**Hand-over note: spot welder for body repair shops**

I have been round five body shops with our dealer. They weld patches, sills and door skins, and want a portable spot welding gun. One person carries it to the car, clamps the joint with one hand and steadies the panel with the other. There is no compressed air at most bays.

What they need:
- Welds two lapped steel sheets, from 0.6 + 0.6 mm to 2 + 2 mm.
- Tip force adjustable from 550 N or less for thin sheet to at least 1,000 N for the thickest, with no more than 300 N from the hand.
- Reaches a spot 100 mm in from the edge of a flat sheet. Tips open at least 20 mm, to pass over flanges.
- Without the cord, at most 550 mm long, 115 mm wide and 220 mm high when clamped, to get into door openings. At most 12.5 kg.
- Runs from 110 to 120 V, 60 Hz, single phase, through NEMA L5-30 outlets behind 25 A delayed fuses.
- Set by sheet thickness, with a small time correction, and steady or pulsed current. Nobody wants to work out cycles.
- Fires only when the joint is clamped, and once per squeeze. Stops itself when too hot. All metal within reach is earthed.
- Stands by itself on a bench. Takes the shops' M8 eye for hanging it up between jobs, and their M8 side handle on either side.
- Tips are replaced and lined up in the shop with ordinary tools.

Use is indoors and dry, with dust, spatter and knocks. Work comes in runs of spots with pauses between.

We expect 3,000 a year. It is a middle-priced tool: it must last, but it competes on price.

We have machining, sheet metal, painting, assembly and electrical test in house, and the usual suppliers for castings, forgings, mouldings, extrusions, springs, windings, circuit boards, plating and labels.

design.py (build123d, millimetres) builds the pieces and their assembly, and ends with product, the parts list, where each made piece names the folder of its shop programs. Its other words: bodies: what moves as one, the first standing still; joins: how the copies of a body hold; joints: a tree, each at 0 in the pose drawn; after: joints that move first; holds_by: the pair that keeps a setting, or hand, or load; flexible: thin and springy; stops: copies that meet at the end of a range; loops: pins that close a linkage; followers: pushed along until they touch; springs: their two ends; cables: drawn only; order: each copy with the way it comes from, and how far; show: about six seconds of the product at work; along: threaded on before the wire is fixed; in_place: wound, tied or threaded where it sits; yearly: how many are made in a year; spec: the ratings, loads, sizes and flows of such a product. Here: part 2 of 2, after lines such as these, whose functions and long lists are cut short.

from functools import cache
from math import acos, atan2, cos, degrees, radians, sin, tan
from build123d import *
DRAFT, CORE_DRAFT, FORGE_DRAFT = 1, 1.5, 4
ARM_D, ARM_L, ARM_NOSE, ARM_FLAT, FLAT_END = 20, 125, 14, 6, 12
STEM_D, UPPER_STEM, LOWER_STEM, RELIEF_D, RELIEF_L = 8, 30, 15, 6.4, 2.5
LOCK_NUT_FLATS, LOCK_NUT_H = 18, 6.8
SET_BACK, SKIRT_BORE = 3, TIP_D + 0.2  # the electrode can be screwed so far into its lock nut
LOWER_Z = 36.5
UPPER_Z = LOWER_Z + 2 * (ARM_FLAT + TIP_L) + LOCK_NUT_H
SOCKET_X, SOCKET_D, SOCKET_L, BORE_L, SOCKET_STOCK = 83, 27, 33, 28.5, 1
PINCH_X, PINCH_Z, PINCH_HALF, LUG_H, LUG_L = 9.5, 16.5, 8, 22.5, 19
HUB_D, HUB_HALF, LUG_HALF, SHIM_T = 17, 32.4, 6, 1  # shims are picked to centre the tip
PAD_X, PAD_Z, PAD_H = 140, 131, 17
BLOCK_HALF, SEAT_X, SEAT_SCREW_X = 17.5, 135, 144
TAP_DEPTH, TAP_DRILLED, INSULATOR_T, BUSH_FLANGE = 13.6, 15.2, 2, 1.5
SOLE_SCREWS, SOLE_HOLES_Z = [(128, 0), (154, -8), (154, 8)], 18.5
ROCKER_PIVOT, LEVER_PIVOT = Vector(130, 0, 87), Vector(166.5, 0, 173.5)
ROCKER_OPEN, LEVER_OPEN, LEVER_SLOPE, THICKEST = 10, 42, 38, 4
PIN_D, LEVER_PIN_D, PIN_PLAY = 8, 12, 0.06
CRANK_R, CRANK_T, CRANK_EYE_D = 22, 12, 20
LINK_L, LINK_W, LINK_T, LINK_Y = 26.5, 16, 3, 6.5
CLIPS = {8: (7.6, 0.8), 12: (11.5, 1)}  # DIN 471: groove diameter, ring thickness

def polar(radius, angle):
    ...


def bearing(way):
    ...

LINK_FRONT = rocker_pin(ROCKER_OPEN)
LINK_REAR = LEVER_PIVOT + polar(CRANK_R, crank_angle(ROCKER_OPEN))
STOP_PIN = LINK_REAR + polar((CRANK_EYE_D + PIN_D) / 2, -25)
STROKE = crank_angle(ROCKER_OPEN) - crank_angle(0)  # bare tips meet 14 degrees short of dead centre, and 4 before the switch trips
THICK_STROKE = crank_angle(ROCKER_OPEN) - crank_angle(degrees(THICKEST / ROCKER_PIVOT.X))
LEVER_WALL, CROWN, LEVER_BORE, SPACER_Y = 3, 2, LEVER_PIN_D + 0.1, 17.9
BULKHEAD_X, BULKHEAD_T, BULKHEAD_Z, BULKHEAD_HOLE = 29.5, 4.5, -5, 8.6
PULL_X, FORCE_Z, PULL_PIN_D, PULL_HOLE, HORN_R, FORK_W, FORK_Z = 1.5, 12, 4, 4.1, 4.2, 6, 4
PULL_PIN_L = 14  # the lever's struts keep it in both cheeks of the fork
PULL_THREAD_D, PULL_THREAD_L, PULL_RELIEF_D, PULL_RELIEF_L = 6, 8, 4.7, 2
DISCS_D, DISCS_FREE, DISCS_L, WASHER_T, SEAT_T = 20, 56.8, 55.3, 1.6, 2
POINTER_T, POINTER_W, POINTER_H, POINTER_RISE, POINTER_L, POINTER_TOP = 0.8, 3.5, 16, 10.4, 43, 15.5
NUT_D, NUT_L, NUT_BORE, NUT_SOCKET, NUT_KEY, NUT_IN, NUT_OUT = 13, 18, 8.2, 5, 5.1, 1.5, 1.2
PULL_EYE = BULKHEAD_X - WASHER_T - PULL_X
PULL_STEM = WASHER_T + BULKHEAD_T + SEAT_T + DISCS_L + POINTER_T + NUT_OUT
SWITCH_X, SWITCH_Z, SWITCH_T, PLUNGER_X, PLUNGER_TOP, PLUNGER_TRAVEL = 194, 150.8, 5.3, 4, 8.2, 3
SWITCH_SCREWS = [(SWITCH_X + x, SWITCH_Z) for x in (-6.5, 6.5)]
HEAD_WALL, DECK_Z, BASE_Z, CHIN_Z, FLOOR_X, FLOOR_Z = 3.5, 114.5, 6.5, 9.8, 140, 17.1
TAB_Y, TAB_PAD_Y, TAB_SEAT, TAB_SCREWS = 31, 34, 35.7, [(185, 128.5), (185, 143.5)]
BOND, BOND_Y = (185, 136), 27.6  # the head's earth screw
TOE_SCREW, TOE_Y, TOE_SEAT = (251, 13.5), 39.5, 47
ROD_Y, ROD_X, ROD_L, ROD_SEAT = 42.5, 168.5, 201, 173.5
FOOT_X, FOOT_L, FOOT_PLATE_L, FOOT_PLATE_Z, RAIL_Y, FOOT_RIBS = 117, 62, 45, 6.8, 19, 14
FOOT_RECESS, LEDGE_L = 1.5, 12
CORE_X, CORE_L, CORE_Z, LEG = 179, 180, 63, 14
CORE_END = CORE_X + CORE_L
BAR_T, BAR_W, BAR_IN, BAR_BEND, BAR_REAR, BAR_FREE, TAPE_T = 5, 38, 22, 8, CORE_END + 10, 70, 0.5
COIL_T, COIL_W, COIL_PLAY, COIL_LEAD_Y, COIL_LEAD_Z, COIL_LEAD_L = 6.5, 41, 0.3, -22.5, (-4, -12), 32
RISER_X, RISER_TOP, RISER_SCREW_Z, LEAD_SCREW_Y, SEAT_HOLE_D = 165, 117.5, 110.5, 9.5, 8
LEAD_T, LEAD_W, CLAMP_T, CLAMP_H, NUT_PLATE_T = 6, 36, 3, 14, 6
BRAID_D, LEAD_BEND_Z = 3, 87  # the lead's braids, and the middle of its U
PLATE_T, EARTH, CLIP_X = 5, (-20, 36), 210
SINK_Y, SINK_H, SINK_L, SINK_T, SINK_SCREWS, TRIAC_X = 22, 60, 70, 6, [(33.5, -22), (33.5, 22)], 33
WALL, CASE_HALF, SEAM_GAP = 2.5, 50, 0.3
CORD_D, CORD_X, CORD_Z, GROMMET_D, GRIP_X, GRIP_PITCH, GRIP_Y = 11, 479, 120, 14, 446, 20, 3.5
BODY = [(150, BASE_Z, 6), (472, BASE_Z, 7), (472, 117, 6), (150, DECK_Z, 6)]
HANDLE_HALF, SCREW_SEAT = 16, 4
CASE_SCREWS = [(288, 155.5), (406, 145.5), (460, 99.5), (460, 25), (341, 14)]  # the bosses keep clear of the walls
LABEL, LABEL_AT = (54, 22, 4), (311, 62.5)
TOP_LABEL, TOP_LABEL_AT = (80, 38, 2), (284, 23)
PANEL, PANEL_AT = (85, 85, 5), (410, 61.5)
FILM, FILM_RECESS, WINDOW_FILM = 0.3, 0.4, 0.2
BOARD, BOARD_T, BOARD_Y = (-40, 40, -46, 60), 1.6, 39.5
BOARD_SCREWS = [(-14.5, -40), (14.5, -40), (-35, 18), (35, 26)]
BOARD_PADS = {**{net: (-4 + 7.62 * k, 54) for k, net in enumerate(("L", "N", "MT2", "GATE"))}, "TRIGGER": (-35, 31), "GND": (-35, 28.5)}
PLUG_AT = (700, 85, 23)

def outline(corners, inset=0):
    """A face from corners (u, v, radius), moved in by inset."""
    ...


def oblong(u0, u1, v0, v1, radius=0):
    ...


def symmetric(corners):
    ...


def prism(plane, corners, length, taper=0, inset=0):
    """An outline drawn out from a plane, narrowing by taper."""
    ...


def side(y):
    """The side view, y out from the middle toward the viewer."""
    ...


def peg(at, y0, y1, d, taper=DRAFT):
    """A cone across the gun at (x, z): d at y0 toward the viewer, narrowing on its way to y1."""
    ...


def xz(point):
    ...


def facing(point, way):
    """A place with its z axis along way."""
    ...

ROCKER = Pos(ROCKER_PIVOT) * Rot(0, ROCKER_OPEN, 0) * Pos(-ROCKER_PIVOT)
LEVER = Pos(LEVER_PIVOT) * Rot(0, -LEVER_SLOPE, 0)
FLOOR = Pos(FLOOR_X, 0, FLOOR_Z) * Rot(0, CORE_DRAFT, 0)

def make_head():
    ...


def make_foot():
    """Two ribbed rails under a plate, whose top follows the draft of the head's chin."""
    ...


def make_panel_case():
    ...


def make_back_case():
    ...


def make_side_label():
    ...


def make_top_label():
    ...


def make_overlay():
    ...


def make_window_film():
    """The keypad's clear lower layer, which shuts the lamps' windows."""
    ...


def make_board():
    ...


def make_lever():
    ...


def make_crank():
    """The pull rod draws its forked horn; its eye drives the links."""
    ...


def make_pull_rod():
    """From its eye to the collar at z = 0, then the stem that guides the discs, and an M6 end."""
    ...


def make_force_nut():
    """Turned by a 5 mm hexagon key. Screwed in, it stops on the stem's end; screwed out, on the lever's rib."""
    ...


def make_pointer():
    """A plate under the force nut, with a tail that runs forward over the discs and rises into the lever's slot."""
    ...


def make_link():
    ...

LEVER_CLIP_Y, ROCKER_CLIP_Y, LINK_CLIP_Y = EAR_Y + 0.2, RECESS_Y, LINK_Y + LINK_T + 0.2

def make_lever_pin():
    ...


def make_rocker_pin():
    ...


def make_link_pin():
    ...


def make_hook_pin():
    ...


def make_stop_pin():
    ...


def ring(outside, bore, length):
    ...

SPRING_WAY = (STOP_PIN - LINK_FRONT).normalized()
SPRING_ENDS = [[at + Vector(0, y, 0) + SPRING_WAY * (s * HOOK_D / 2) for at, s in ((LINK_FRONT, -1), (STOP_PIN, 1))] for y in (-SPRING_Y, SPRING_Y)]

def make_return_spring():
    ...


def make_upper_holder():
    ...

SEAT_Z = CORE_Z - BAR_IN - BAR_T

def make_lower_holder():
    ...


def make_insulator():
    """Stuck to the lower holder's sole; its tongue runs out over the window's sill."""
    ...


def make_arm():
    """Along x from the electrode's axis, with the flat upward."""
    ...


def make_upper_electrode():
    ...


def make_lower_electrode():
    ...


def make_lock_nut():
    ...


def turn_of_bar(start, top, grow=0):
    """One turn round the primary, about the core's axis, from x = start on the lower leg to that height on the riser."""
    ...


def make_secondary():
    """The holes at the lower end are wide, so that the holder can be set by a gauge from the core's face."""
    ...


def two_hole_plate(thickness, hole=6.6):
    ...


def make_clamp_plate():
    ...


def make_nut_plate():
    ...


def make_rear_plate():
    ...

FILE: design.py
def sink_section():
    with BuildSketch() as section:
        Rectangle(SINK_L, SINK_T, align=Align.MIN)
        Rectangle(SINK_T, 16, align=Align.MIN)
        with Locations([(SINK_L - 1 - 8 * k, -8) for k in range(7)]):
            Rectangle(2, 16)
        fillet(section.vertices(), 0.5)
    return section.face()


def make_heat_sink():
    with BuildPart() as sink:
        extrude(sink_section(), SINK_H / 2, both=True)
        with Locations([facing((SINK_T, y - SINK_Y, z), (1, 0, 0)) for y, z in SINK_SCREWS]):
            Hole(2.25, SINK_T)
        add(peg((TRIAC_X, 0), -SINK_T, 0, 4, 0), mode=Mode.SUBTRACT)
    return sink.part

# Bought parts

def screw(d, length, head_d, head_h, key=0, point=0):
    """A screw with a hexagon socket for that key, or with a cross recess."""
    with BuildPart() as bolt:
        Cylinder(head_d / 2, head_h, align=(Align.CENTER, Align.CENTER, Align.MIN))
        fillet(bolt.edges().sort_by(Axis.Z)[-1], 0.5 if head_h >= d else head_h * 0.55)
        with BuildSketch(Plane.XY.offset(head_h)):
            if key:
                RegularPolygon(key / 2, 6, major_radius=False)
            else:
                Rectangle(d, d / 4)
                Rectangle(d / 4, d)
        extrude(amount=-head_h * 0.55, mode=Mode.SUBTRACT)
        Cylinder(d / 2, length - point, align=(Align.CENTER, Align.CENTER, Align.MAX))
        if point:
            with Locations((0, 0, point / 2 - length)):
                Cone(d / 10, d / 2, point)
    return bolt.part


def nut(d, flats, height):
    with BuildPart() as hexagon:
        Cylinder(flats * 0.58, height, align=(Align.CENTER, Align.CENTER, Align.MIN))
        chamfer(hexagon.edges().filter_by(GeomType.CIRCLE), flats * 0.07)
        with BuildSketch():
            RegularPolygon(flats / 2, 6, major_radius=False)
            if d:
                Circle(d / 2, mode=Mode.SUBTRACT)
        extrude(amount=height, mode=Mode.INTERSECT)
    return hexagon.part


def make_tie_rod():
    with BuildPart() as rod:
        Cylinder(2.5, ROD_L, align=(Align.CENTER, Align.CENTER, Align.MAX))
    return rod.part


def circlip(d):
    groove, thick = CLIPS[d]
    with BuildPart() as clip:
        with BuildSketch():
            Circle(groove / 2 + 1.5)
            with Locations([(groove / 2 + 1.6, y) for y in (-2, 2)]):
                RectangleRounded(4, 3, 1)
                Circle(0.6, mode=Mode.SUBTRACT)
            Circle(groove / 2, mode=Mode.SUBTRACT)
            Rectangle(d, 1, align=(Align.MIN, Align.CENTER), mode=Mode.SUBTRACT)
        extrude(amount=thick)
    return clip.part


def make_bush():
    with BuildPart() as bush:
        add(ring(15.5, 6.1, BUSH_FLANGE))
        add(ring(8, 6.1, 9.5))
    return bush.part


def make_e_stack():
    with BuildPart() as stack:
        with BuildSketch(Plane.YZ):
            with Locations((LEG / 2, 0)):
                Rectangle(4 * LEG, 6 * LEG)
            with GridLocations(0, 3 * LEG, 1, 2):
                Rectangle(3 * LEG, LEG, mode=Mode.SUBTRACT)
        extrude(amount=CORE_L)
    return stack.part


def make_i_stack():
    return prism(Plane.YZ, oblong(-2.5 * LEG, -1.5 * LEG, -3 * LEG, 3 * LEG), CORE_L)


def make_primary():
    """Wound on a former and taped all over. Its two leads are sleeved, and end in insulated splices behind the secondary."""
    bore = oblong(-COIL_PLAY, CORE_L + COIL_PLAY, -LEG - COIL_PLAY, LEG + COIL_PLAY)
    with BuildPart() as coil:
        add(prism(side(-COIL_W / 2), bore, COIL_W, inset=-COIL_T))
        add(prism(side(-COIL_W / 2), bore, COIL_W), mode=Mode.SUBTRACT)
        for d, length in ((4.5, COIL_LEAD_L), (6.5, 12)):
            with BuildSketch(Plane.YZ.offset(CORE_L + 1 + COIL_LEAD_L)):
                with Locations([(COIL_LEAD_Y, z) for z in COIL_LEAD_Z]):
                    Circle(d / 2)
            extrude(amount=-length)
    return coil.part


def make_tape():
    """Covers the whole turn, but for its two contact ends."""
    start, top = RISER_X + 1, BAR_IN + BAR_T + BAR_BEND + 0.5
    with BuildPart() as tape:
        add(turn_of_bar(start, top, TAPE_T))
        add(turn_of_bar(start, top), mode=Mode.SUBTRACT)
    return tape.part


def make_resin():
    """Fills the play in one window, except at the front, where the bar must give with its holder."""
    with BuildPart() as resin:
        with BuildSketch(Plane.YZ.offset(BAR_FREE)):
            add(outline(oblong(-1.5 * LEG, 1.5 * LEG, LEG, 2 * LEG)))
            with Locations((0, LEG + COIL_PLAY + COIL_T / 2)):
                Rectangle(COIL_W, COIL_T, mode=Mode.SUBTRACT)
            with Locations((0, BAR_IN + BAR_T / 2)):
                Rectangle(BAR_W + 2 * TAPE_T, BAR_T + 2 * TAPE_T, mode=Mode.SUBTRACT)
        extrude(amount=CORE_L - BAR_FREE)
    return resin.part


def make_microswitch():
    with BuildPart() as switch:
        add(prism(side(-SWITCH_T / 2), oblong(-9.25, 9.25, -2.5, 4), SWITCH_T))
        add([peg((x - SWITCH_X, 0), -SWITCH_T, SWITCH_T, 3.1, 0) for x, z in SWITCH_SCREWS], mode=Mode.SUBTRACT)
        with Locations((PLUNGER_X, 0, 4)):
            Cylinder(2.2, 2)
            Hole(1.15, 2.45)
        with Locations([(x, 0, -4) for x in (3, 7)]):
            Box(1.5, 0.5, 3)
    return switch.part


def make_plunger():
    with BuildPart() as plunger:
        Cylinder(1.1, 3.6, align=(Align.CENTER, Align.CENTER, Align.MAX))
    return plunger.part


def dowel(d, length):
    with BuildPart() as round_bar:
        Cylinder(d / 2, length)
    return round_bar.part


def make_triac():
    with BuildPart() as triac:
        add(prism(Plane.XY, oblong(-5, 25, -11, 11, 1), 2))
        add(prism(Plane.XY, oblong(6, 25, -11, 11, 1), 6))
        Hole(2.1)
        with Locations([(31, y, 4) for y in (-8, 0, 8)]):
            Box(12, 3, 0.8)
    return triac.part


def make_thermostat():
    return prism(Plane.XY, oblong(-7.5, 7.5, -3.5, 3.5, 1), 3.5)


def ring_terminal(d):
    with BuildPart() as lug:
        add(ring(d + 4, d + 0.3, 0.8))
        add(prism(Plane.XY, oblong(-2, 2, -13, -d / 2 - 1), 0.8))
    return lug.part


def make_wire_clip():
    with BuildPart() as clip:
        add(prism(Plane.YZ, symmetric([(6, 0, 0), (6, 1, 0), (2.6, 1, 0), (2.6, 4.3, 1)]), 10))
        add(prism(Plane.YZ, oblong(-1.6, 1.6, 1.7, 3.3), 10), mode=Mode.SUBTRACT)
    return clip.part


def make_grommet():
    with BuildPart() as grommet:
        add(ring(GROMMET_D + 3, CORD_D, WALL + 4.4))
        add(Pos(0, 0, 2) * ring(GROMMET_D + 4, GROMMET_D, WALL + 0.4), mode=Mode.SUBTRACT)
    return grommet.part


def make_cord_clamp():
    with BuildPart() as clamp:
        with BuildSketch():
            SlotCenterToCenter(GRIP_PITCH, 8, rotation=90)
            with GridLocations(0, GRIP_PITCH, 1, 2):
                Circle(1.6, mode=Mode.SUBTRACT)
        extrude(amount=8)
        with Locations(facing((0, 0, GRIP_Y - CORD_D / 2), (1, 0, 0))):
            Cylinder(CORD_D / 2, 10, mode=Mode.SUBTRACT)
    return clamp.part


def make_plug():
    with BuildPart() as plug:
        with BuildSketch(Plane.XZ):
            Polygon((0, 0), (8, 0), (11, 20), (PLUG_AT[2], 32), (PLUG_AT[2], 65), (0, 65), align=None)
        revolve()
        with BuildSketch(Plane.XY.offset(65)):
            Circle(13.5)
            Circle(11.7, mode=Mode.SUBTRACT)
            with PolarLocations(12, 3):
                Rectangle(8, 15, mode=Mode.SUBTRACT)
        extrude(amount=22)
    return plug.part


SIDES = (-1, 1)
NEAR, FAR, FRONT, REAR, UP, DOWN = (0, -1, 0), (0, 1, 0), (-1, 0, 0), (1, 0, 0), (0, 0, 1), (0, 0, -1)
CORE = Pos(CORE_X, 0, CORE_Z)
PLATE_X = CORE_END + PLATE_T
SWITCH = Pos(SWITCH_X, 0, SWITCH_Z)
PULL = LEVER * Plane.YZ.offset(BULKHEAD_X - WASHER_T).location * Pos(0, FORCE_Z, 0)
FORCE = PULL * Pos(0, 0, WASHER_T + BULKHEAD_T + SEAT_T)
BOND_PLACE = facing((BOND[0], -BOND_Y, BOND[1]), FAR) * Rot(0, 0, 90)
TRIAC = facing((PLATE_X + TRIAC_X, SINK_Y + SINK_T, CORE_Z), FAR)
EARTH_PLACE = facing((PLATE_X, EARTH[0], CORE_Z + EARTH[1]), REAR)
LEAD_ENDS = [ROCKER * facing((PAD_X, 0, PAD_Z), REAR), facing((RISER_X, 0, RISER_SCREW_Z), FRONT)]
RISER_BACK = facing((RISER_X + BAR_T, 0, RISER_SCREW_Z), REAR)
PAD_BACK = LEAD_ENDS[0] * Pos(0, 0, LEAD_T)

LOOP_BOND = PAD_BACK * Pos(0, LEAD_SCREW_Y, CLAMP_T) * Rot(0, 0, 180)
SOLE_Z = FOOT_PLATE_Z + FOOT_RECESS - BUSH_FLANGE
UPPER_ARM = ROCKER * Pos(0, 0, UPPER_Z) * Rot(180, 0, 0)
BOARD_PLACE = side(BOARD_Y - BOARD_T).location * Pos(*PANEL_AT)


def across(at, y):
    """A place on a pin at (x, z), facing outward."""
    return facing((at[0], y, at[1]), FAR if y >= 0 else NEAR)


def on_deck(s):
    slope = degrees(atan2(BODY[2][1] - DECK_Z, BODY[2][0] - BODY[3][0]))
    return Pos(BODY[3][0], 0, DECK_Z) * Rot(0, -slope, 0) * Rot(-s * DRAFT, 0, 0) * Pos(TOP_LABEL_AT[0] - BODY[3][0], s * TOP_LABEL_AT[1], 0)


if __name__ == "__main__":
    arm, link, clamp_plate, top_label, resin = make_arm(), make_link(), make_clamp_plate(), make_top_label(), make_resin()
    cap_screw, sole_screw, m4_screw, m3_screw = screw(6, 20, 10, 6, key=5), screw(6, 25, 10.5, 3.3, key=4), screw(4, 10, 8, 3.1), screw(3, 8, 5.6, 2.4)
    case_screw, board_screw, grip_screw = screw(3.5, 16, 6.6, 2.9, point=2.8), screw(2.9, 8, 5.5, 2.4, point=2.3), screw(2.9, 16, 5.5, 2.4, point=2.3)
    m5_nut, tie_rod, bush, sole_washer = nut(5, 8, 4.7), make_tie_rod(), make_bush(), ring(14, 6.4, WASHER_T)
    small_clip, large_clip, spacer, lead_end = circlip(PIN_D), circlip(LEVER_PIN_D), ring(18, 12.2, 9), two_hole_plate(LEAD_T)
    assembly = Compound(children=[
        Location() * make_head(),  # Head-1
        Pos(FOOT_X, 0, 0) * make_foot(),  # Foot-1
        Location() * make_panel_case(),  # Panel case-1
        Location() * make_back_case(),  # Back case-1
        *[across(at, -SCREW_SEAT) * case_screw for at in CASE_SCREWS],  # Case screw
        *[across(at, s * TAB_SEAT) * m3_screw for s in SIDES for at in TAB_SCREWS],  # Tab screw
        *[across(TOE_SCREW, s * TOE_SEAT) * screw(3, 12, 5.6, 2.4) for s in SIDES],  # Toe screw
        across(PANEL_AT, FILM_RECESS + WINDOW_FILM - CASE_HALF) * make_window_film(),  # Window film-1
        across(PANEL_AT, FILM_RECESS - CASE_HALF) * make_overlay(),  # Overlay-1
        across(LABEL_AT, FILM_RECESS - CASE_HALF) * make_side_label(),  # Side label-1
        on_deck(-1) * top_label,  # Rating label-1
        on_deck(1) * top_label,  # Warning label-1
        LEVER * make_lever(),  # Lever-1
        LEVER * side(-CRANK_T / 2).location * make_crank(),  # Crank-1
        PULL * make_pull_rod(),  # Pull rod-1
        LEVER * across((PULL_X, FORCE_Z), 0) * dowel(PULL_PIN_D, PULL_PIN_L),  # Pull pin-1
        PULL * ring(15, 8.4, WASHER_T),  # Rest washer-1
        FORCE * Pos(0, 0, -SEAT_T) * ring(DISCS_D, 8.4, SEAT_T),  # Seat washer-1
        FORCE * ring(DISCS_D, 8.2, DISCS_L),  # Disc springs-1
        FORCE * Pos(0, 0, DISCS_L) * make_pointer(),  # Pointer-1
        FORCE * Pos(0, 0, DISCS_L + POINTER_T) * make_force_nut(),  # Force nut-1
        SWITCH * make_microswitch(),  # Microswitch-1
        SWITCH * Pos(PLUNGER_X, 0, PLUNGER_TOP) * make_plunger(),  # Switch plunger-1
        *[across(at, -SWITCH_T / 2) * screw(2.9, 13, 5.5, 2.4, point=2.3) for at in SWITCH_SCREWS],  # Switch screw
        across(xz(LEVER_PIVOT), 0) * make_lever_pin(),  # Lever pin-1
        *[across(xz(LEVER_PIVOT), s * SPACER_Y) * spacer for s in SIDES],  # Spacer
        *[across(xz(LEVER_PIVOT), s * LEVER_CLIP_Y) * Rot(0, 0, -s * 25) * large_clip for s in SIDES],  # Lever circlip
        across(xz(ROCKER_PIVOT), 0) * make_rocker_pin(),  # Rocker pin-1
        *[across(xz(ROCKER_PIVOT), s * HUB_HALF) * ring(14, PIN_D + 0.1, SHIM_T) for s in SIDES],  # Shim
        across(xz(LINK_FRONT), 0) * make_hook_pin(),  # Hook pin-1
        across(xz(LINK_REAR), 0) * make_link_pin(),  # Link pin-1
        across(xz(STOP_PIN), 0) * make_stop_pin(),  # Stop pin-1
        *[across(xz(at), s * y) * Rot(0, 0, s * 90) * small_clip for at, y in ((ROCKER_PIVOT, ROCKER_CLIP_Y), (LINK_FRONT, LINK_CLIP_Y), (LINK_REAR, LINK_CLIP_Y)) for s in SIDES],  # Circlip
        *[Pos((LINK_FRONT + LINK_REAR) / 2) * Rot(0, -bearing(LINK_REAR - LINK_FRONT), 0) * across((0, 0), s * LINK_Y) * link for s in SIDES],  # Link
        *[Plane(start, z_dir=SPRING_WAY).location * make_return_spring() for start, end in SPRING_ENDS],  # Return spring
        ROCKER * make_upper_holder(),  # Upper holder-1
        Location() * make_lower_holder(),  # Lower holder-1
        ROCKER * across((SOCKET_X + PINCH_X, UPPER_Z + PINCH_Z), PINCH_HALF) * cap_screw,  # Pinch screw-1
        across((SOCKET_X + PINCH_X, LOWER_Z - PINCH_Z), PINCH_HALF) * cap_screw,  # Pinch screw-2
        UPPER_ARM * arm,  # Arm-1
        Pos(0, 0, LOWER_Z) * arm,  # Arm-2
        UPPER_ARM * Pos(0, 0, ARM_FLAT) * make_lock_nut(),  # Lock nut-1
        UPPER_ARM * Pos(0, 0, ARM_FLAT + LOCK_NUT_H) * Rot(0, 0, 10) * make_upper_electrode(),  # Upper electrode-1
        Pos(0, 0, LOWER_Z + ARM_FLAT) * Rot(0, 0, 70) * make_lower_electrode(),  # Lower electrode-1
        FLOOR * make_insulator(),  # Insulator-1
        *[Pos(x, y, SOLE_Z) * bush for x, y in SOLE_SCREWS],  # Insulating bush
        *[facing((x, y, SOLE_Z), DOWN) * sole_washer for x, y in SOLE_SCREWS],  # Sole washer
        *[facing((x, y, SOLE_Z - WASHER_T), DOWN) * sole_screw for x, y in SOLE_SCREWS],  # Sole screw
        CORE * make_e_stack(),  # E stack-1
        CORE * make_i_stack(),  # I stack-1
        CORE * make_primary(),  # Primary coil-1
        *[CORE * Rot(turn, 0, 0) * resin for turn in (0, 180)],  # Resin
        Pos(0, 0, CORE_Z) * make_tape(),  # Winding tape-1
        Pos(0, 0, CORE_Z) * make_secondary(),  # Secondary-1
        facing((BAR_REAR + BAR_T + TAPE_T, 0, CORE_Z), REAR) * make_thermostat(),  # Thermostat-1
        Pos(CLIP_X, 0, CORE_Z + 3 * LEG) * make_wire_clip(),  # Wire clip-1
        *[place * lead_end for place in LEAD_ENDS],  # Lead end
        PAD_BACK * clamp_plate,  # Clamp plate-1
        RISER_BACK * clamp_plate,  # Clamp plate-2
        Pos(SEAT_SCREW_X, 0, SEAT_Z + BAR_T) * clamp_plate,  # Clamp plate-3
        *[place * cap_screw for place in (LOOP_BOND * Pos(0, 0, 0.8), PAD_BACK * Pos(0, -LEAD_SCREW_Y, CLAMP_T))],  # Contact screw
        *[Pos(SEAT_SCREW_X, s * LEAD_SCREW_Y, SEAT_Z + BAR_T + CLAMP_T) * cap_screw for s in SIDES],  # Contact screw
        *[RISER_BACK * Pos(0, -s * LEAD_SCREW_Y, CLAMP_T) * cap_screw for s in SIDES],  # Contact screw
        LEAD_ENDS[1] * Pos(0, 0, LEAD_T) * make_nut_plate(),  # Nut plate-1
        LOOP_BOND * ring_terminal(6),  # Bonding lug-1
        Pos(0, 0, CORE_Z) * Plane.YZ.offset(CORE_END).location * make_rear_plate(),  # Rear plate-1
        *[facing((ROD_X, s * ROD_Y, CORE_Z), FRONT) * tie_rod for s in SIDES],  # Tie rod
        *[facing((x, s * ROD_Y, CORE_Z), way) * m5_nut for x, way in ((ROD_SEAT, FRONT), (PLATE_X, REAR)) for s in SIDES],  # Rod nut
        Pos(PLATE_X, SINK_Y, CORE_Z) * make_heat_sink(),  # Heat sink-1
        *[facing((PLATE_X + SINK_T, y, CORE_Z + z), REAR) * m4_screw for y, z in SINK_SCREWS],  # Sink screw
        TRIAC * make_triac(),  # Triac-1
        TRIAC * Pos(0, 0, 2) * screw(4, 8, 8, 3.1),  # Triac screw-1
        *[place * ring_terminal(4) for place in (EARTH_PLACE, BOND_PLACE)],  # Earth lug
        EARTH_PLACE * Pos(0, 0, 0.8) * screw(4, 5, 8, 3.1),  # Earth screw-1
        BOND_PLACE * Pos(0, 0, 0.8) * screw(4, 6, 7, 4, key=3),  # Head earth screw-1
        BOARD_PLACE * make_board(),  # Board-1
        *[BOARD_PLACE * Pos(at) * Rot(180, 0, 0) * board_screw for at in BOARD_SCREWS],  # Board screw
        facing((CORD_X + 2.1, 0, CORD_Z), FRONT) * make_grommet(),  # Grommet-1
        facing((GRIP_X, 0, CORD_Z), NEAR) * make_cord_clamp(),  # Cord clamp-1
        *[across((GRIP_X, CORD_Z + s * GRIP_PITCH / 2), -8) * grip_screw for s in SIDES],  # Clamp screw
        facing(PLUG_AT, REAR) * make_plug(),  # Plug-1
    ])


def point(place, x=0, y=0, z=0):
    return list((place * Pos(x, y, z)).position)


def copies(name, *numbers):
    return [f"{name}-{n}" for n in numbers]


def put(names, way=None, travel=40):
    step = {"put": [names] if isinstance(names, str) else names}
    return {**step, "from": list(way), "travel": travel} if way else step


def both_sides(name, near, travel=10):
    return [put(f"{name}-{near}", NEAR, travel), put(f"{name}-{near + 1}", FAR, travel)]


def made(folder, material, finish, *threads):
    return {"folder": folder, "material": material, "finish": finish, "threads": list(threads)}


def thread(male, z0, z1, d=STEM_D, pitch=1.25):
    return {"male": male, "d": d, "pitch": pitch, "from": [0, 0, z0], "to": [0, 0, z1]}


def wire(d, colour, *stations, start="frame"):
    return {"d": d, "finish": f"{colour} rubber", "through": [["frame" if k else start, list(at), list(way)] for k, (at, way) in enumerate(stations)]}


def braid(layer, row):
    """One braid of the flexible lead, from rocker to secondary; layer 0 is the inside of the U."""
    x, y = (PAD_X + RISER_X) / 2, (row + 0.5) * BRAID_D - LEAD_W / 2
    r = x - PAD_X - LEAD_T + (layer + 0.5) * BRAID_D
    bend = [((x - r, y, LEAD_BEND_Z), DOWN), ((x, y, LEAD_BEND_Z - r), REAR), ((x + r, y, LEAD_BEND_Z), UP)]
    ends = (point(ROCKER, x - r, y, PAD_Z - CLAMP_H / 2), UNDER_ARM), ((x + r, y, RISER_SCREW_Z - CLAMP_H / 2), UP)
    return {**wire(BRAID_D, "", ends[0], *bend, ends[1], start="rocker"), "finish": "copper"}


def to_board(pad, terminal_height=13):
    return [(point(BOARD_PLACE, *BOARD_PADS[pad], -z), NEAR) for z in (20, terminal_height)]


def along_core(y):
    return [((x, y, CORE_Z + 3 * LEG + 2.5), REAR) for x in (CLIP_X, CORE_END)]


ALONG_LEVER, UNDER_LEVER, ALONG_ARM, UNDER_ARM = polar(1, LEVER_SLOPE), polar(1, LEVER_SLOPE - 90), polar(1, -ROCKER_OPEN), polar(1, -90 - ROCKER_OPEN)
CORD_END = (GRIP_X - 10, 0, CORD_Z)
MT1, MT2, GATE = [point(TRIAC, 37, y, 4) for y in (-8, 0, 8)]
COIL_ENDS = [point(CORE, CORE_L + 1 + COIL_LEAD_L, COIL_LEAD_Y, z) for z in COIL_LEAD_Z]
THERMOSTAT_ENDS = [(BAR_REAR + BAR_T + TAPE_T + 1.8, y, CORE_Z + 7.5) for y in (2, -2)]
SWITCH_ENDS = [point(SWITCH, x, 0, -5.5) for x in (3, 7)]
EARTH_END = point(EARTH_PLACE, 0, -12, 0.8)
STEEL, PIN_STEEL, CASE_PLASTIC, GREY, BLACK = "mild steel S235", "alloy steel 42CrMo4", "ABS V0", "#9a9e9f paint", "#1b1b1d plastic"
SWITCH_UNIT, CORE_UNIT = "sealed long-stroke microswitch 30 V 0.1 A, trips after 0.8 of 3 mm", "grain-oriented silicon steel laminations EI-84, stack of 180 mm"

product = {
    "name": "Portable spot welding gun",
    "yearly": 3000,
    "pieces": {
        # Head and foot are masked before painting where they meet: the bare faces earth the foot
        "Head": made("head", "aluminium A380", GREY),
        "Foot": made("foot", "aluminium A380", GREY),
        "Panel case": made("panel_case", CASE_PLASTIC, BLACK),
        "Back case": made("back_case", CASE_PLASTIC, BLACK),
        "Overlay": {**made("overlay", "PET", "#232325 plastic"), "flexible": True},
        "Window film": made("window_film", "PET", "clear"),
        "Side label": made("side_label", "PET", "#232325 plastic"),
        "Rating label": made("top_label", "PET", "#4a4a4a plastic"),
        "Warning label": made("top_label", "PET", "#b4b2b6 plastic"),
        "Lever": made("lever", "PA6-GF30", BLACK),
        "Crank": made("crank", PIN_STEEL, "zinc steel"),
        "Pull rod": made("pull_rod", PIN_STEEL, "zinc steel", thread(True, PULL_STEM + PULL_RELIEF_L, PULL_STEM + PULL_THREAD_L, PULL_THREAD_D, 1)),
        "Force nut": made("force_nut", "free-cutting steel 11SMnPb30", "zinc steel", thread(False, NUT_IN + NUT_OUT, NUT_L - NUT_SOCKET, PULL_THREAD_D, 1)),
        "Pointer": made("pointer", "steel DC01", "blackened steel"),
        "Link": made("link", "steel C45", "zinc steel"),
        "Lever pin": made("lever_pin", PIN_STEEL, "zinc steel"),
        "Rocker pin": made("rocker_pin", PIN_STEEL, "zinc steel"),
        "Hook pin": made("hook_pin", PIN_STEEL, "zinc steel"),
        "Link pin": made("link_pin", PIN_STEEL, "zinc steel"),
        "Stop pin": made("stop_pin", PIN_STEEL, "zinc steel"),
        "Return spring": made("return_spring", "spring steel", "steel"),
        "Upper holder": made("upper_holder", "brass CW617N", "brass"),
        "Lower holder": made("lower_holder", "brass CW617N", "brass"),
        "Arm": made("arm", "copper", "copper", thread(False, ARM_FLAT, -ARM_D / 2)),
        "Upper electrode": made("upper_electrode", "copper", "copper", thread(True, -RELIEF_L, -UPPER_STEM)),
        "Lower electrode": made("lower_electrode", "copper", "copper", thread(True, -RELIEF_L, -LOWER_STEM)),
        "Lock nut": made("lock_nut", "brass C360", "brass", thread(False, 0, LOCK_NUT_H - SET_BACK)),
        "Insulator": made("insulator", "phenolic laminate", "#b9a960 plastic"),
        "Secondary": made("secondary", "copper", "copper"),
        "Clamp plate": made("clamp_plate", STEEL, "zinc steel"),
        "Nut plate": made("nut_plate", STEEL, "zinc steel"),
        "Rear plate": made("rear_plate", STEEL, "zinc steel"),
        "Heat sink": made("heat_sink", "aluminium 6063-T6", "aluminium"),
        "Board": made("board", "FR4", "green plastic"),
        "Case screw": {"bought": "TAPPING 3.5x16", "finish": "blackened steel"},
        "Tab screw": {"bought": "ISO7045 M3x8"},
        "Toe screw": {"bought": "ISO7045 M3x12"},
        "Rest washer": {"bought": "small washer DIN 433 8.4 x 15 x 1.6", "material": "steel", "finish": "zinc steel"},
        "Seat washer": {"bought": "hardened washer 8.4 x 20 x 2", "material": "steel", "finish": "zinc steel"},
        "Pull pin": {"bought": f"hardened dowel pin ISO 8734 {PULL_PIN_D} x {PULL_PIN_L}", "material": "bearing steel 100Cr6", "finish": "steel"},
        "Shim": {"bought": "shim ring DIN 988 8 x 14 x 1", "material": "steel", "finish": "steel"},
        "Switch screw": {"bought": "TAPPING 2.9x13"},
        "Pinch screw": {"bought": "ISO4762 M6x20", "finish": "blackened steel"},
        # Contact screws, sole screws and rod nuts are fitted with thread locker.
        "Contact screw": {"bought": "ISO4762 M6x20"},
        "Sole screw": {"bought": "ISO7380 M6x25"},
        "Sole washer": {"bought": "hardened washer 6.4 x 14 x 1.6", "material": "steel", "finish": "zinc steel"},
        "Tie rod": {"bought": f"ROD M5x{ROD_L}"},
        "Rod nut": {"bought": "ISO4032 M5"},
        "Sink screw": {"bought": "ISO7045 M4x10"},
        "Triac screw": {"bought": "ISO7045 M4x8"},
        "Earth screw": {"bought": "ISO7045 M4x5"},

        "Head earth screw": {"bought": "ISO4762 M4x6"},

        "Board screw": {"bought": "TAPPING 2.9x8"},
        "Clamp screw": {"bought": "TAPPING 2.9x16"},
        "Circlip": {"bought": "circlip DIN 471 8 x 0.8", "material": "spring steel", "finish": "steel", "flexible": True},
        "Lever circlip": {"bought": "circlip DIN 471 12 x 1", "material": "spring steel", "finish": "steel", "flexible": True},
        "Spacer": {"bought": "nylon spacer 12.2 x 18 x 9", "material": "PA6", "finish": "black plastic"},
        "Insulating bush": {"bought": "glass-epoxy insulating bush for M6, flange 15.5", "material": "phenolic laminate", "finish": "brown plastic"},
        # The discs are drawn as one tube. On 2 + 2 mm they go to 48 % of flat and 2600 N as set, and to 64 % at the most
        "Disc springs": {"bought": f"disc springs DIN 2093 20 x 8.2 x 1, matched stack of 16 packs of three, free length {DISCS_FREE}, 1030 N", "material": "spring steel", "finish": "blackened steel"},
        "Microswitch": {"bought": SWITCH_UNIT, "material": "PBT-GF30", "finish": "black plastic", "grams": 1},
        "Switch plunger": {"bought": SWITCH_UNIT, "material": "PBT-GF30", "finish": "red plastic"},
        # The laminations are interleaved; they are drawn and put in as two blocks
        "E stack": {"bought": CORE_UNIT, "material": "steel", "finish": "blackened steel", "grams": 4660},
        "I stack": {"bought": CORE_UNIT, "material": "steel", "finish": "blackened steel", "grams": 1550},
        "Primary coil": {"bought": "transformer coil 110 V 60 Hz on a former, 54 turns of 1 x 3 strip, class H, taped, with double-sleeved leads", "material": "copper", "finish": "#b5651d plastic", "grams": 700},
        "Winding tape": {"bought": "glass-backed polyimide tape, three layers, class H, 4 kV", "material": "fabric", "finish": "#e6dcc0 plastic", "grams": 30},
        "Resin": {"bought": "impregnating resin, class H", "material": "resin", "finish": "#c89b3c plastic", "grams": 10},
        "Lead end": {"bought": "pressed end of a flexible copper braid connector, 170 mm2, 2.3 V", "material": "copper", "finish": "copper"},
        "Thermostat": {"bought": "bimetal thermostat 90 C, normally closed, insulated", "material": "PBT-GF30", "finish": "white plastic", "grams": 2},
        "Triac": {"bought": "triac 150 A 800 V, insulated tab", "material": "bakelite", "finish": "black plastic", "grams": 14},
        "Earth lug": {"bought": "toothed ring terminal M4", "material": "brass", "finish": "tin"},
        "Bonding lug": {"bought": "ring terminal M6", "material": "brass", "finish": "tin"},
        "Wire clip": {"bought": "self-adhesive cable clamp", "material": "PA6", "finish": "white plastic"},
        "Grommet": {"bought": "cable grommet 11 x 14", "material": "rubber", "finish": "black rubber"},
        "Cord clamp": {"bought": "cord clamp, 20 mm centres", "material": "PA6", "finish": "white plastic"},
        "Plug": {"bought": "mains plug NEMA L5-30P 125 V 30 A", "material": "PVC", "finish": "black plastic", "grams": 110},
    },
    "bodies": {
        "frame": ["Head-1"],
        # Pins, spacers and shims are free to turn, and the rest washer to slide; each is listed with one neighbour
        "crank": ["Crank-1", "Lever pin-1", *copies("Lever circlip", 1, 2), *copies("Spacer", 1, 2), "Pull pin-1", "Link pin-1", *copies("Circlip", 5, 6)],
        "lever": ["Lever-1", "Seat washer-1"],
        "rod": ["Pull rod-1", "Rest washer-1", "Disc springs-1"],
        "nut": ["Force nut-1"],
        "pointer": ["Pointer-1"],
        "plunger": ["Switch plunger-1"],
        "links": copies("Link", 1, 2),
        "rocker": ["Upper holder-1", "Arm-1", "Upper electrode-1", "Lock nut-1", "Pinch screw-1", "Hook pin-1", *copies("Circlip", 3, 4), "Lead end-1", "Clamp plate-1",
                   "Bonding lug-1", *copies("Contact screw", 1, 2)],
    },
    "joins": [
        *[[f"Circlip-{2 * k + n}", f"{name} pin-1", "snap"] for k, name in enumerate(("Rocker", "Hook", "Link")) for n in (1, 2)],
        *[[clip, "Lever pin-1", "snap"] for clip in copies("Lever circlip", 1, 2)],
        # Arms slide and turn in their sockets, and the upper electrode in its thread, until pinch screws and lock nut are tight; they are listed as set
        ["Arm-1", "Upper holder-1", "clamp"], ["Arm-2", "Lower holder-1", "clamp"], ["Insulator-1", "Lower holder-1", "glue"],
        *[[f"{name}-1", "Panel case-1", "glue"] for name in ("Window film", "Side label", "Rating label")], ["Overlay-1", "Window film-1", "glue"], ["Warning label-1", "Back case-1", "glue"],
        ["Winding tape-1", "Secondary-1", "glue"], ["Thermostat-1", "Winding tape-1", "glue"], ["Wire clip-1", "E stack-1", "glue"],
        *[[resin, other, "glue"] for resin in copies("Resin", 1, 2) for other in ("E stack-1", "Primary coil-1", "Winding tape-1")],
    ],
    "joints": [
        {"name": "squeeze", "type": "hinge", "on": "frame", "moves": "crank", "at": list(LEVER_PIVOT), "axis": FAR, "range": [0, STROKE], "holds_by": "hand"},
        # The sheets stop the crank, and the handle the lever: it goes on by 15 degrees on 2 + 2 mm, and by 6 on bare tips. No sheets are drawn
        {"name": "fire", "type": "hinge", "on": "crank", "moves": "lever", "at": list(LEVER_PIVOT), "axis": FAR, "range": [0, LEVER_OPEN - THICK_STROKE],
         "after": {"squeeze": THICK_STROKE}},
        {"name": "pull", "type": "hinge", "on": "crank", "moves": "rod", "at": point(PULL, z=-PULL_EYE), "axis": FAR},
        {"name": "force", "type": "screw", "on": "rod", "moves": "nut", "at": point(FORCE, z=DISCS_L + POINTER_T), "axis": list(ALONG_LEVER), "pitch": 1, "range": [-360 * NUT_IN, 360 * NUT_OUT]},
        {"name": "pointer", "type": "slide", "on": "rod", "moves": "pointer", "at": point(FORCE, z=DISCS_L), "axis": list(ALONG_LEVER), "range": [-NUT_IN - 0.2, NUT_OUT + 0.2]},
        {"name": "link", "type": "hinge", "on": "crank", "moves": "links", "at": list(LINK_REAR), "axis": FAR},
        {"name": "rocker", "type": "hinge", "on": "links", "moves": "rocker", "at": list(LINK_FRONT), "axis": FAR},
        {"name": "trigger", "type": "slide", "on": "frame", "moves": "plunger", "at": point(SWITCH, PLUNGER_X, 0, 5), "axis": DOWN, "range": [0, PLUNGER_TRAVEL]},
    ],
    "loops": [{"between": ["rocker", "frame"], "at": list(ROCKER_PIVOT), "axis": FAR},
              # The rod slides and tilts in the bulkhead's round hole
              {"between": ["rod", "lever"], "type": "slot", "at": point(PULL, z=WASHER_T + BULKHEAD_T), "axis": FAR, "along": list(ALONG_LEVER)}],
    "stops": [
        {"joint": "squeeze", "at": 0, "between": ["Crank-1", "Stop pin-1"]},
        {"joint": "squeeze", "at": STROKE, "between": ["Upper electrode-1", "Lower electrode-1"]},
        {"joint": "fire", "at": 0, "between": ["Lever-1", "Rest washer-1"]},
        {"joint": "fire", "at": LEVER_OPEN - THICK_STROKE, "between": ["Lever-1", "Panel case-1"]},
        {"joint": "force", "at": -360 * NUT_IN, "between": ["Force nut-1", "Pull rod-1"]},
        {"joint": "force", "at": 360 * NUT_OUT, "between": ["Force nut-1", "Lever-1"]},
    ],
    "followers": [{"joint": "trigger", "between": ["Switch plunger-1", "Lever-1"], "toward": -1},
                  {"joint": "pointer", "between": ["Pointer-1", "Force nut-1"], "toward": 1}],
    "springs": [
        # The return springs' hooks lie in the grooves of hook pin and stop pin; each is drawn as a tube
        *[{"copy": f"Return spring-{n}", "from": ["rocker", list(start)], "to": ["frame", list(end)]} for n, (start, end) in enumerate(SPRING_ENDS, 1)],
        {"copy": "Disc springs-1", "from": ["lever", point(FORCE)], "to": ["pointer", point(FORCE, z=DISCS_L)]},
    ],
    "cables": [
        # The flexible lead is one bought part, two layers of twelve braids that hang in a U; it is listed as braids and two pressed ends
        *[braid(layer, row) for layer in range(LEAD_T // BRAID_D) for row in range(LEAD_W // BRAID_D)],
        wire(CORD_D, "black", (CORD_END, REAR), ((CORD_X + 4, 0, CORD_Z), REAR), ((532, 0, 108), (2, 0, -1)), ((600, 0, 70), (5, 0, -3)), ((660, -25, 52), NEAR),
             ((575, -32, 71), FRONT), ((525, -10, 59), (0, 1, -1)), ((580, 15, 29), (4, 0, -1)), ((660, -10, 30), NEAR), ((595, -15, 46), (-5, 1, 1)),
             ((562, 12, 48), (0, 2, -1)), ((610, 45, 18), (4, 0, -1)), ((665, 20, 6), NEAR), ((618, 8, 6), (-3, 1, 0)), ((592, 45, 8), FAR), ((650, 85, 6), REAR), (PLUG_AT, REAR)),
        # Live runs through the triac to the primary. The board has its own fuse; the weld's 120 A are left to the supply's 25 A delayed fuse or breaker.
        # Earth goes to the rear plate, on to the head, and in a slack, fine-stranded loop to the rocker: so no weld current crosses the pins.
        wire(4, "black", (CORD_END, (-1, 0, -1)), ((436, 0, 98), (1, 0, -2)), ((452, 20, 80), (0, 2, -1)), (MT1, FRONT)),
        wire(4, "white", (CORD_END, FRONT), ((415, -10, 90), DOWN), (COIL_ENDS[0], FRONT)),
        wire(4, "green", (CORD_END, FRONT), ((395, -3, 114), (-3, -1, -1)), (EARTH_END, FRONT)),
        wire(3.5, "green", (point(BOND_PLACE, 0, -12, 0.8), (1, 2, -1)), ((200, -20, 120), DOWN), *along_core(-22), ((378, -24, 98), DOWN), (EARTH_END, FRONT)),
        wire(3.5, "green", (point(LOOP_BOND, 0, -12, 0.8), (1, 0, -1)), ((178, -22.5, 116), REAR), (point(BOND_PLACE, 0, -12, 0.8), (1, -1, 3)), start="rocker"),
        wire(4, "black", (MT2, REAR), ((450, 15, 55), NEAR), ((415, -10, 52), FRONT), (COIL_ENDS[1], FRONT)),
        wire(2, "black", (MT1, REAR), ((444, 10, 85), (-1, -2, 1)), *to_board("L")),
        wire(2, "brown", (MT2, REAR), ((449, 10, 78), (-1, -3, 1)), *to_board("MT2")),
        wire(2, "yellow", (GATE, REAR), ((454, 10, 70), (-1, -4, 2)), *to_board("GATE")),
        wire(2, "white", (COIL_ENDS[0], REAR), ((408, -12, 88), UP), *to_board("N")),
        # Trigger and thermostat lie in series.
        wire(1.4, "red", (SWITCH_ENDS[0], DOWN), *along_core(0.8), (THERMOSTAT_ENDS[0], DOWN)),
        wire(1.4, "red", (THERMOSTAT_ENDS[1], UP), *to_board("TRIGGER", 0)),
        wire(1.4, "blue", (SWITCH_ENDS[1], DOWN), *along_core(-0.8), *to_board("GND", 0)),
    ],
    "order": [
        {"group": "toggle", "steps": [
            {"group": "drive", "steps": [put("Crank-1"), put("Pull rod-1", -UNDER_LEVER), put("Pull pin-1", FAR)]},
            put("Lever-1"), put("Pointer-1", UNDER_LEVER), put(["Rest washer-1", "Seat washer-1"], UNDER_LEVER), put("Disc springs-1", UNDER_LEVER), put("Force nut-1", UNDER_LEVER),
            put("@drive", -ALONG_LEVER, 120),
            put("Link pin-1", FAR), put("Link-1", NEAR), put("Hook pin-1", FAR), put("Upper holder-1", FAR, 70), put("Link-2", FAR),
            *both_sides("Circlip", 3, 20), *both_sides("Circlip", 5, 4), put("Pinch screw-1", FAR)]},
        # The transformer is stacked, impregnated, baked and flash-tested before holder and lead are screwed to it.
        {"group": "transformer", "steps": [
            put("Secondary-1"), {"put": ["Winding tape-1"], "in_place": "wound"}, put("Primary coil-1", NEAR, 50), put("E stack-1", FAR, 60), put("I stack-1", NEAR),
            {"put": copies("Resin", 1, 2), "in_place": "poured"}, put("Thermostat-1", REAR),
            put("Lower holder-1", DOWN), put("Insulator-1", DOWN), put("Clamp plate-3", UP, 10), {"put": copies("Contact screw", 3, 4), "path": [[0, 0, 28], [-40, 0, 0]]},
            put("Lead end-2", FRONT), put("Nut plate-1", FRONT), put("Clamp plate-2", UP), put(copies("Contact screw", 5, 6), REAR), put("Wire clip-1", UP)]},
        put("Head-1"), put("@toggle", REAR, 200), put(copies("Spacer", 1, 2), REAR), put("Lever pin-1", NEAR, 90), *both_sides("Lever circlip", 1),
        put(copies("Shim", 1, 2), REAR, 90), put("Rocker pin-1", NEAR, 100), *both_sides("Circlip", 1), put("Stop pin-1", NEAR, 70), {"put": copies("Return spring", 1, 2), "path": [[0, 0, -11], [70, 0, 0]]},
        {"put": ["@transformer"], "path": [[3, 0, 0], [0, 0, 4], [190, 0, 0]]},
        put("Rear plate-1", REAR), put(copies("Tie rod", 1, 2), REAR, 210), put(copies("Rod nut", 1, 2), FRONT, 10), put(copies("Rod nut", 3, 4), REAR),
        put("Foot-1", DOWN), put(copies("Insulating bush", 1, 2, 3), DOWN), put(copies("Sole washer", 1, 2, 3), DOWN), put(copies("Sole screw", 1, 2, 3), DOWN),
        put("Lead end-1", REAR, 60), put("Clamp plate-1", REAR, 60), put("Bonding lug-1", REAR, 60), put(copies("Contact screw", 1, 2), ALONG_ARM, 30),
        put("Heat sink-1", REAR), put(copies("Sink screw", 1, 2), REAR), put("Triac-1", FAR), put("Triac screw-1", FAR),
        put("Earth lug-1", REAR), put("Earth screw-1", REAR), put("Earth lug-2", FAR, 20), put("Head earth screw-1", FAR, 20),
        {"group": "back", "steps": [put("Back case-1"), put(["Microswitch-1", "Switch plunger-1"], NEAR), put(copies("Switch screw", 1, 2), NEAR)]},
        put("@back", FAR, 60), put("Grommet-1", NEAR), put("Cord clamp-1", NEAR), put(copies("Clamp screw", 1, 2), NEAR),
        {"group": "panel", "steps": [put("Panel case-1"), put("Board-1", FAR, 60), put(copies("Board screw", 1, 2, 3, 4), FAR)]},
        put("@panel", NEAR, 60), put(copies("Case screw", 1, 2, 3, 4, 5), NEAR, 70),
        put(copies("Tab screw", 1, 2), NEAR), put(copies("Tab screw", 3, 4), FAR), *both_sides("Toe screw", 1, 20),
        put("Window film-1", NEAR), put(["Overlay-1", "Side label-1"], NEAR), put(["Rating label-1", "Warning label-1"], UP, 5),
        put("Pinch screw-2", FAR), put("Arm-2", FRONT), put("Lower electrode-1", UP),
        {"group": "upper arm", "steps": [put("Upper electrode-1"), put("Lock nut-1", -UNDER_ARM), put("Arm-1", -UNDER_ARM)]},
        # The pinch screws are tightened last, the upper one with the tips closed, when it stands clear of the head.
        put("@upper arm", -ALONG_ARM), put("Plug-1", REAR),
    ],
    "show": [
        {"move": {"squeeze": STROKE}, "seconds": 2}, {"move": {"fire": LEVER_OPEN - STROKE}, "seconds": 0.5}, {"light": True, "seconds": 1},
        {"move": {"fire": 0}, "seconds": 0.5}, {"move": {"squeeze": 0}, "seconds": 2},
    ],
    "spec": {"volts": 110, "watts": 2300, "grams": 11800, "loads": [{"on": "Lower electrode-1", "newtons": 1180, "way": DOWN}, {"joint": "fire", "newtons": 250}]},
}
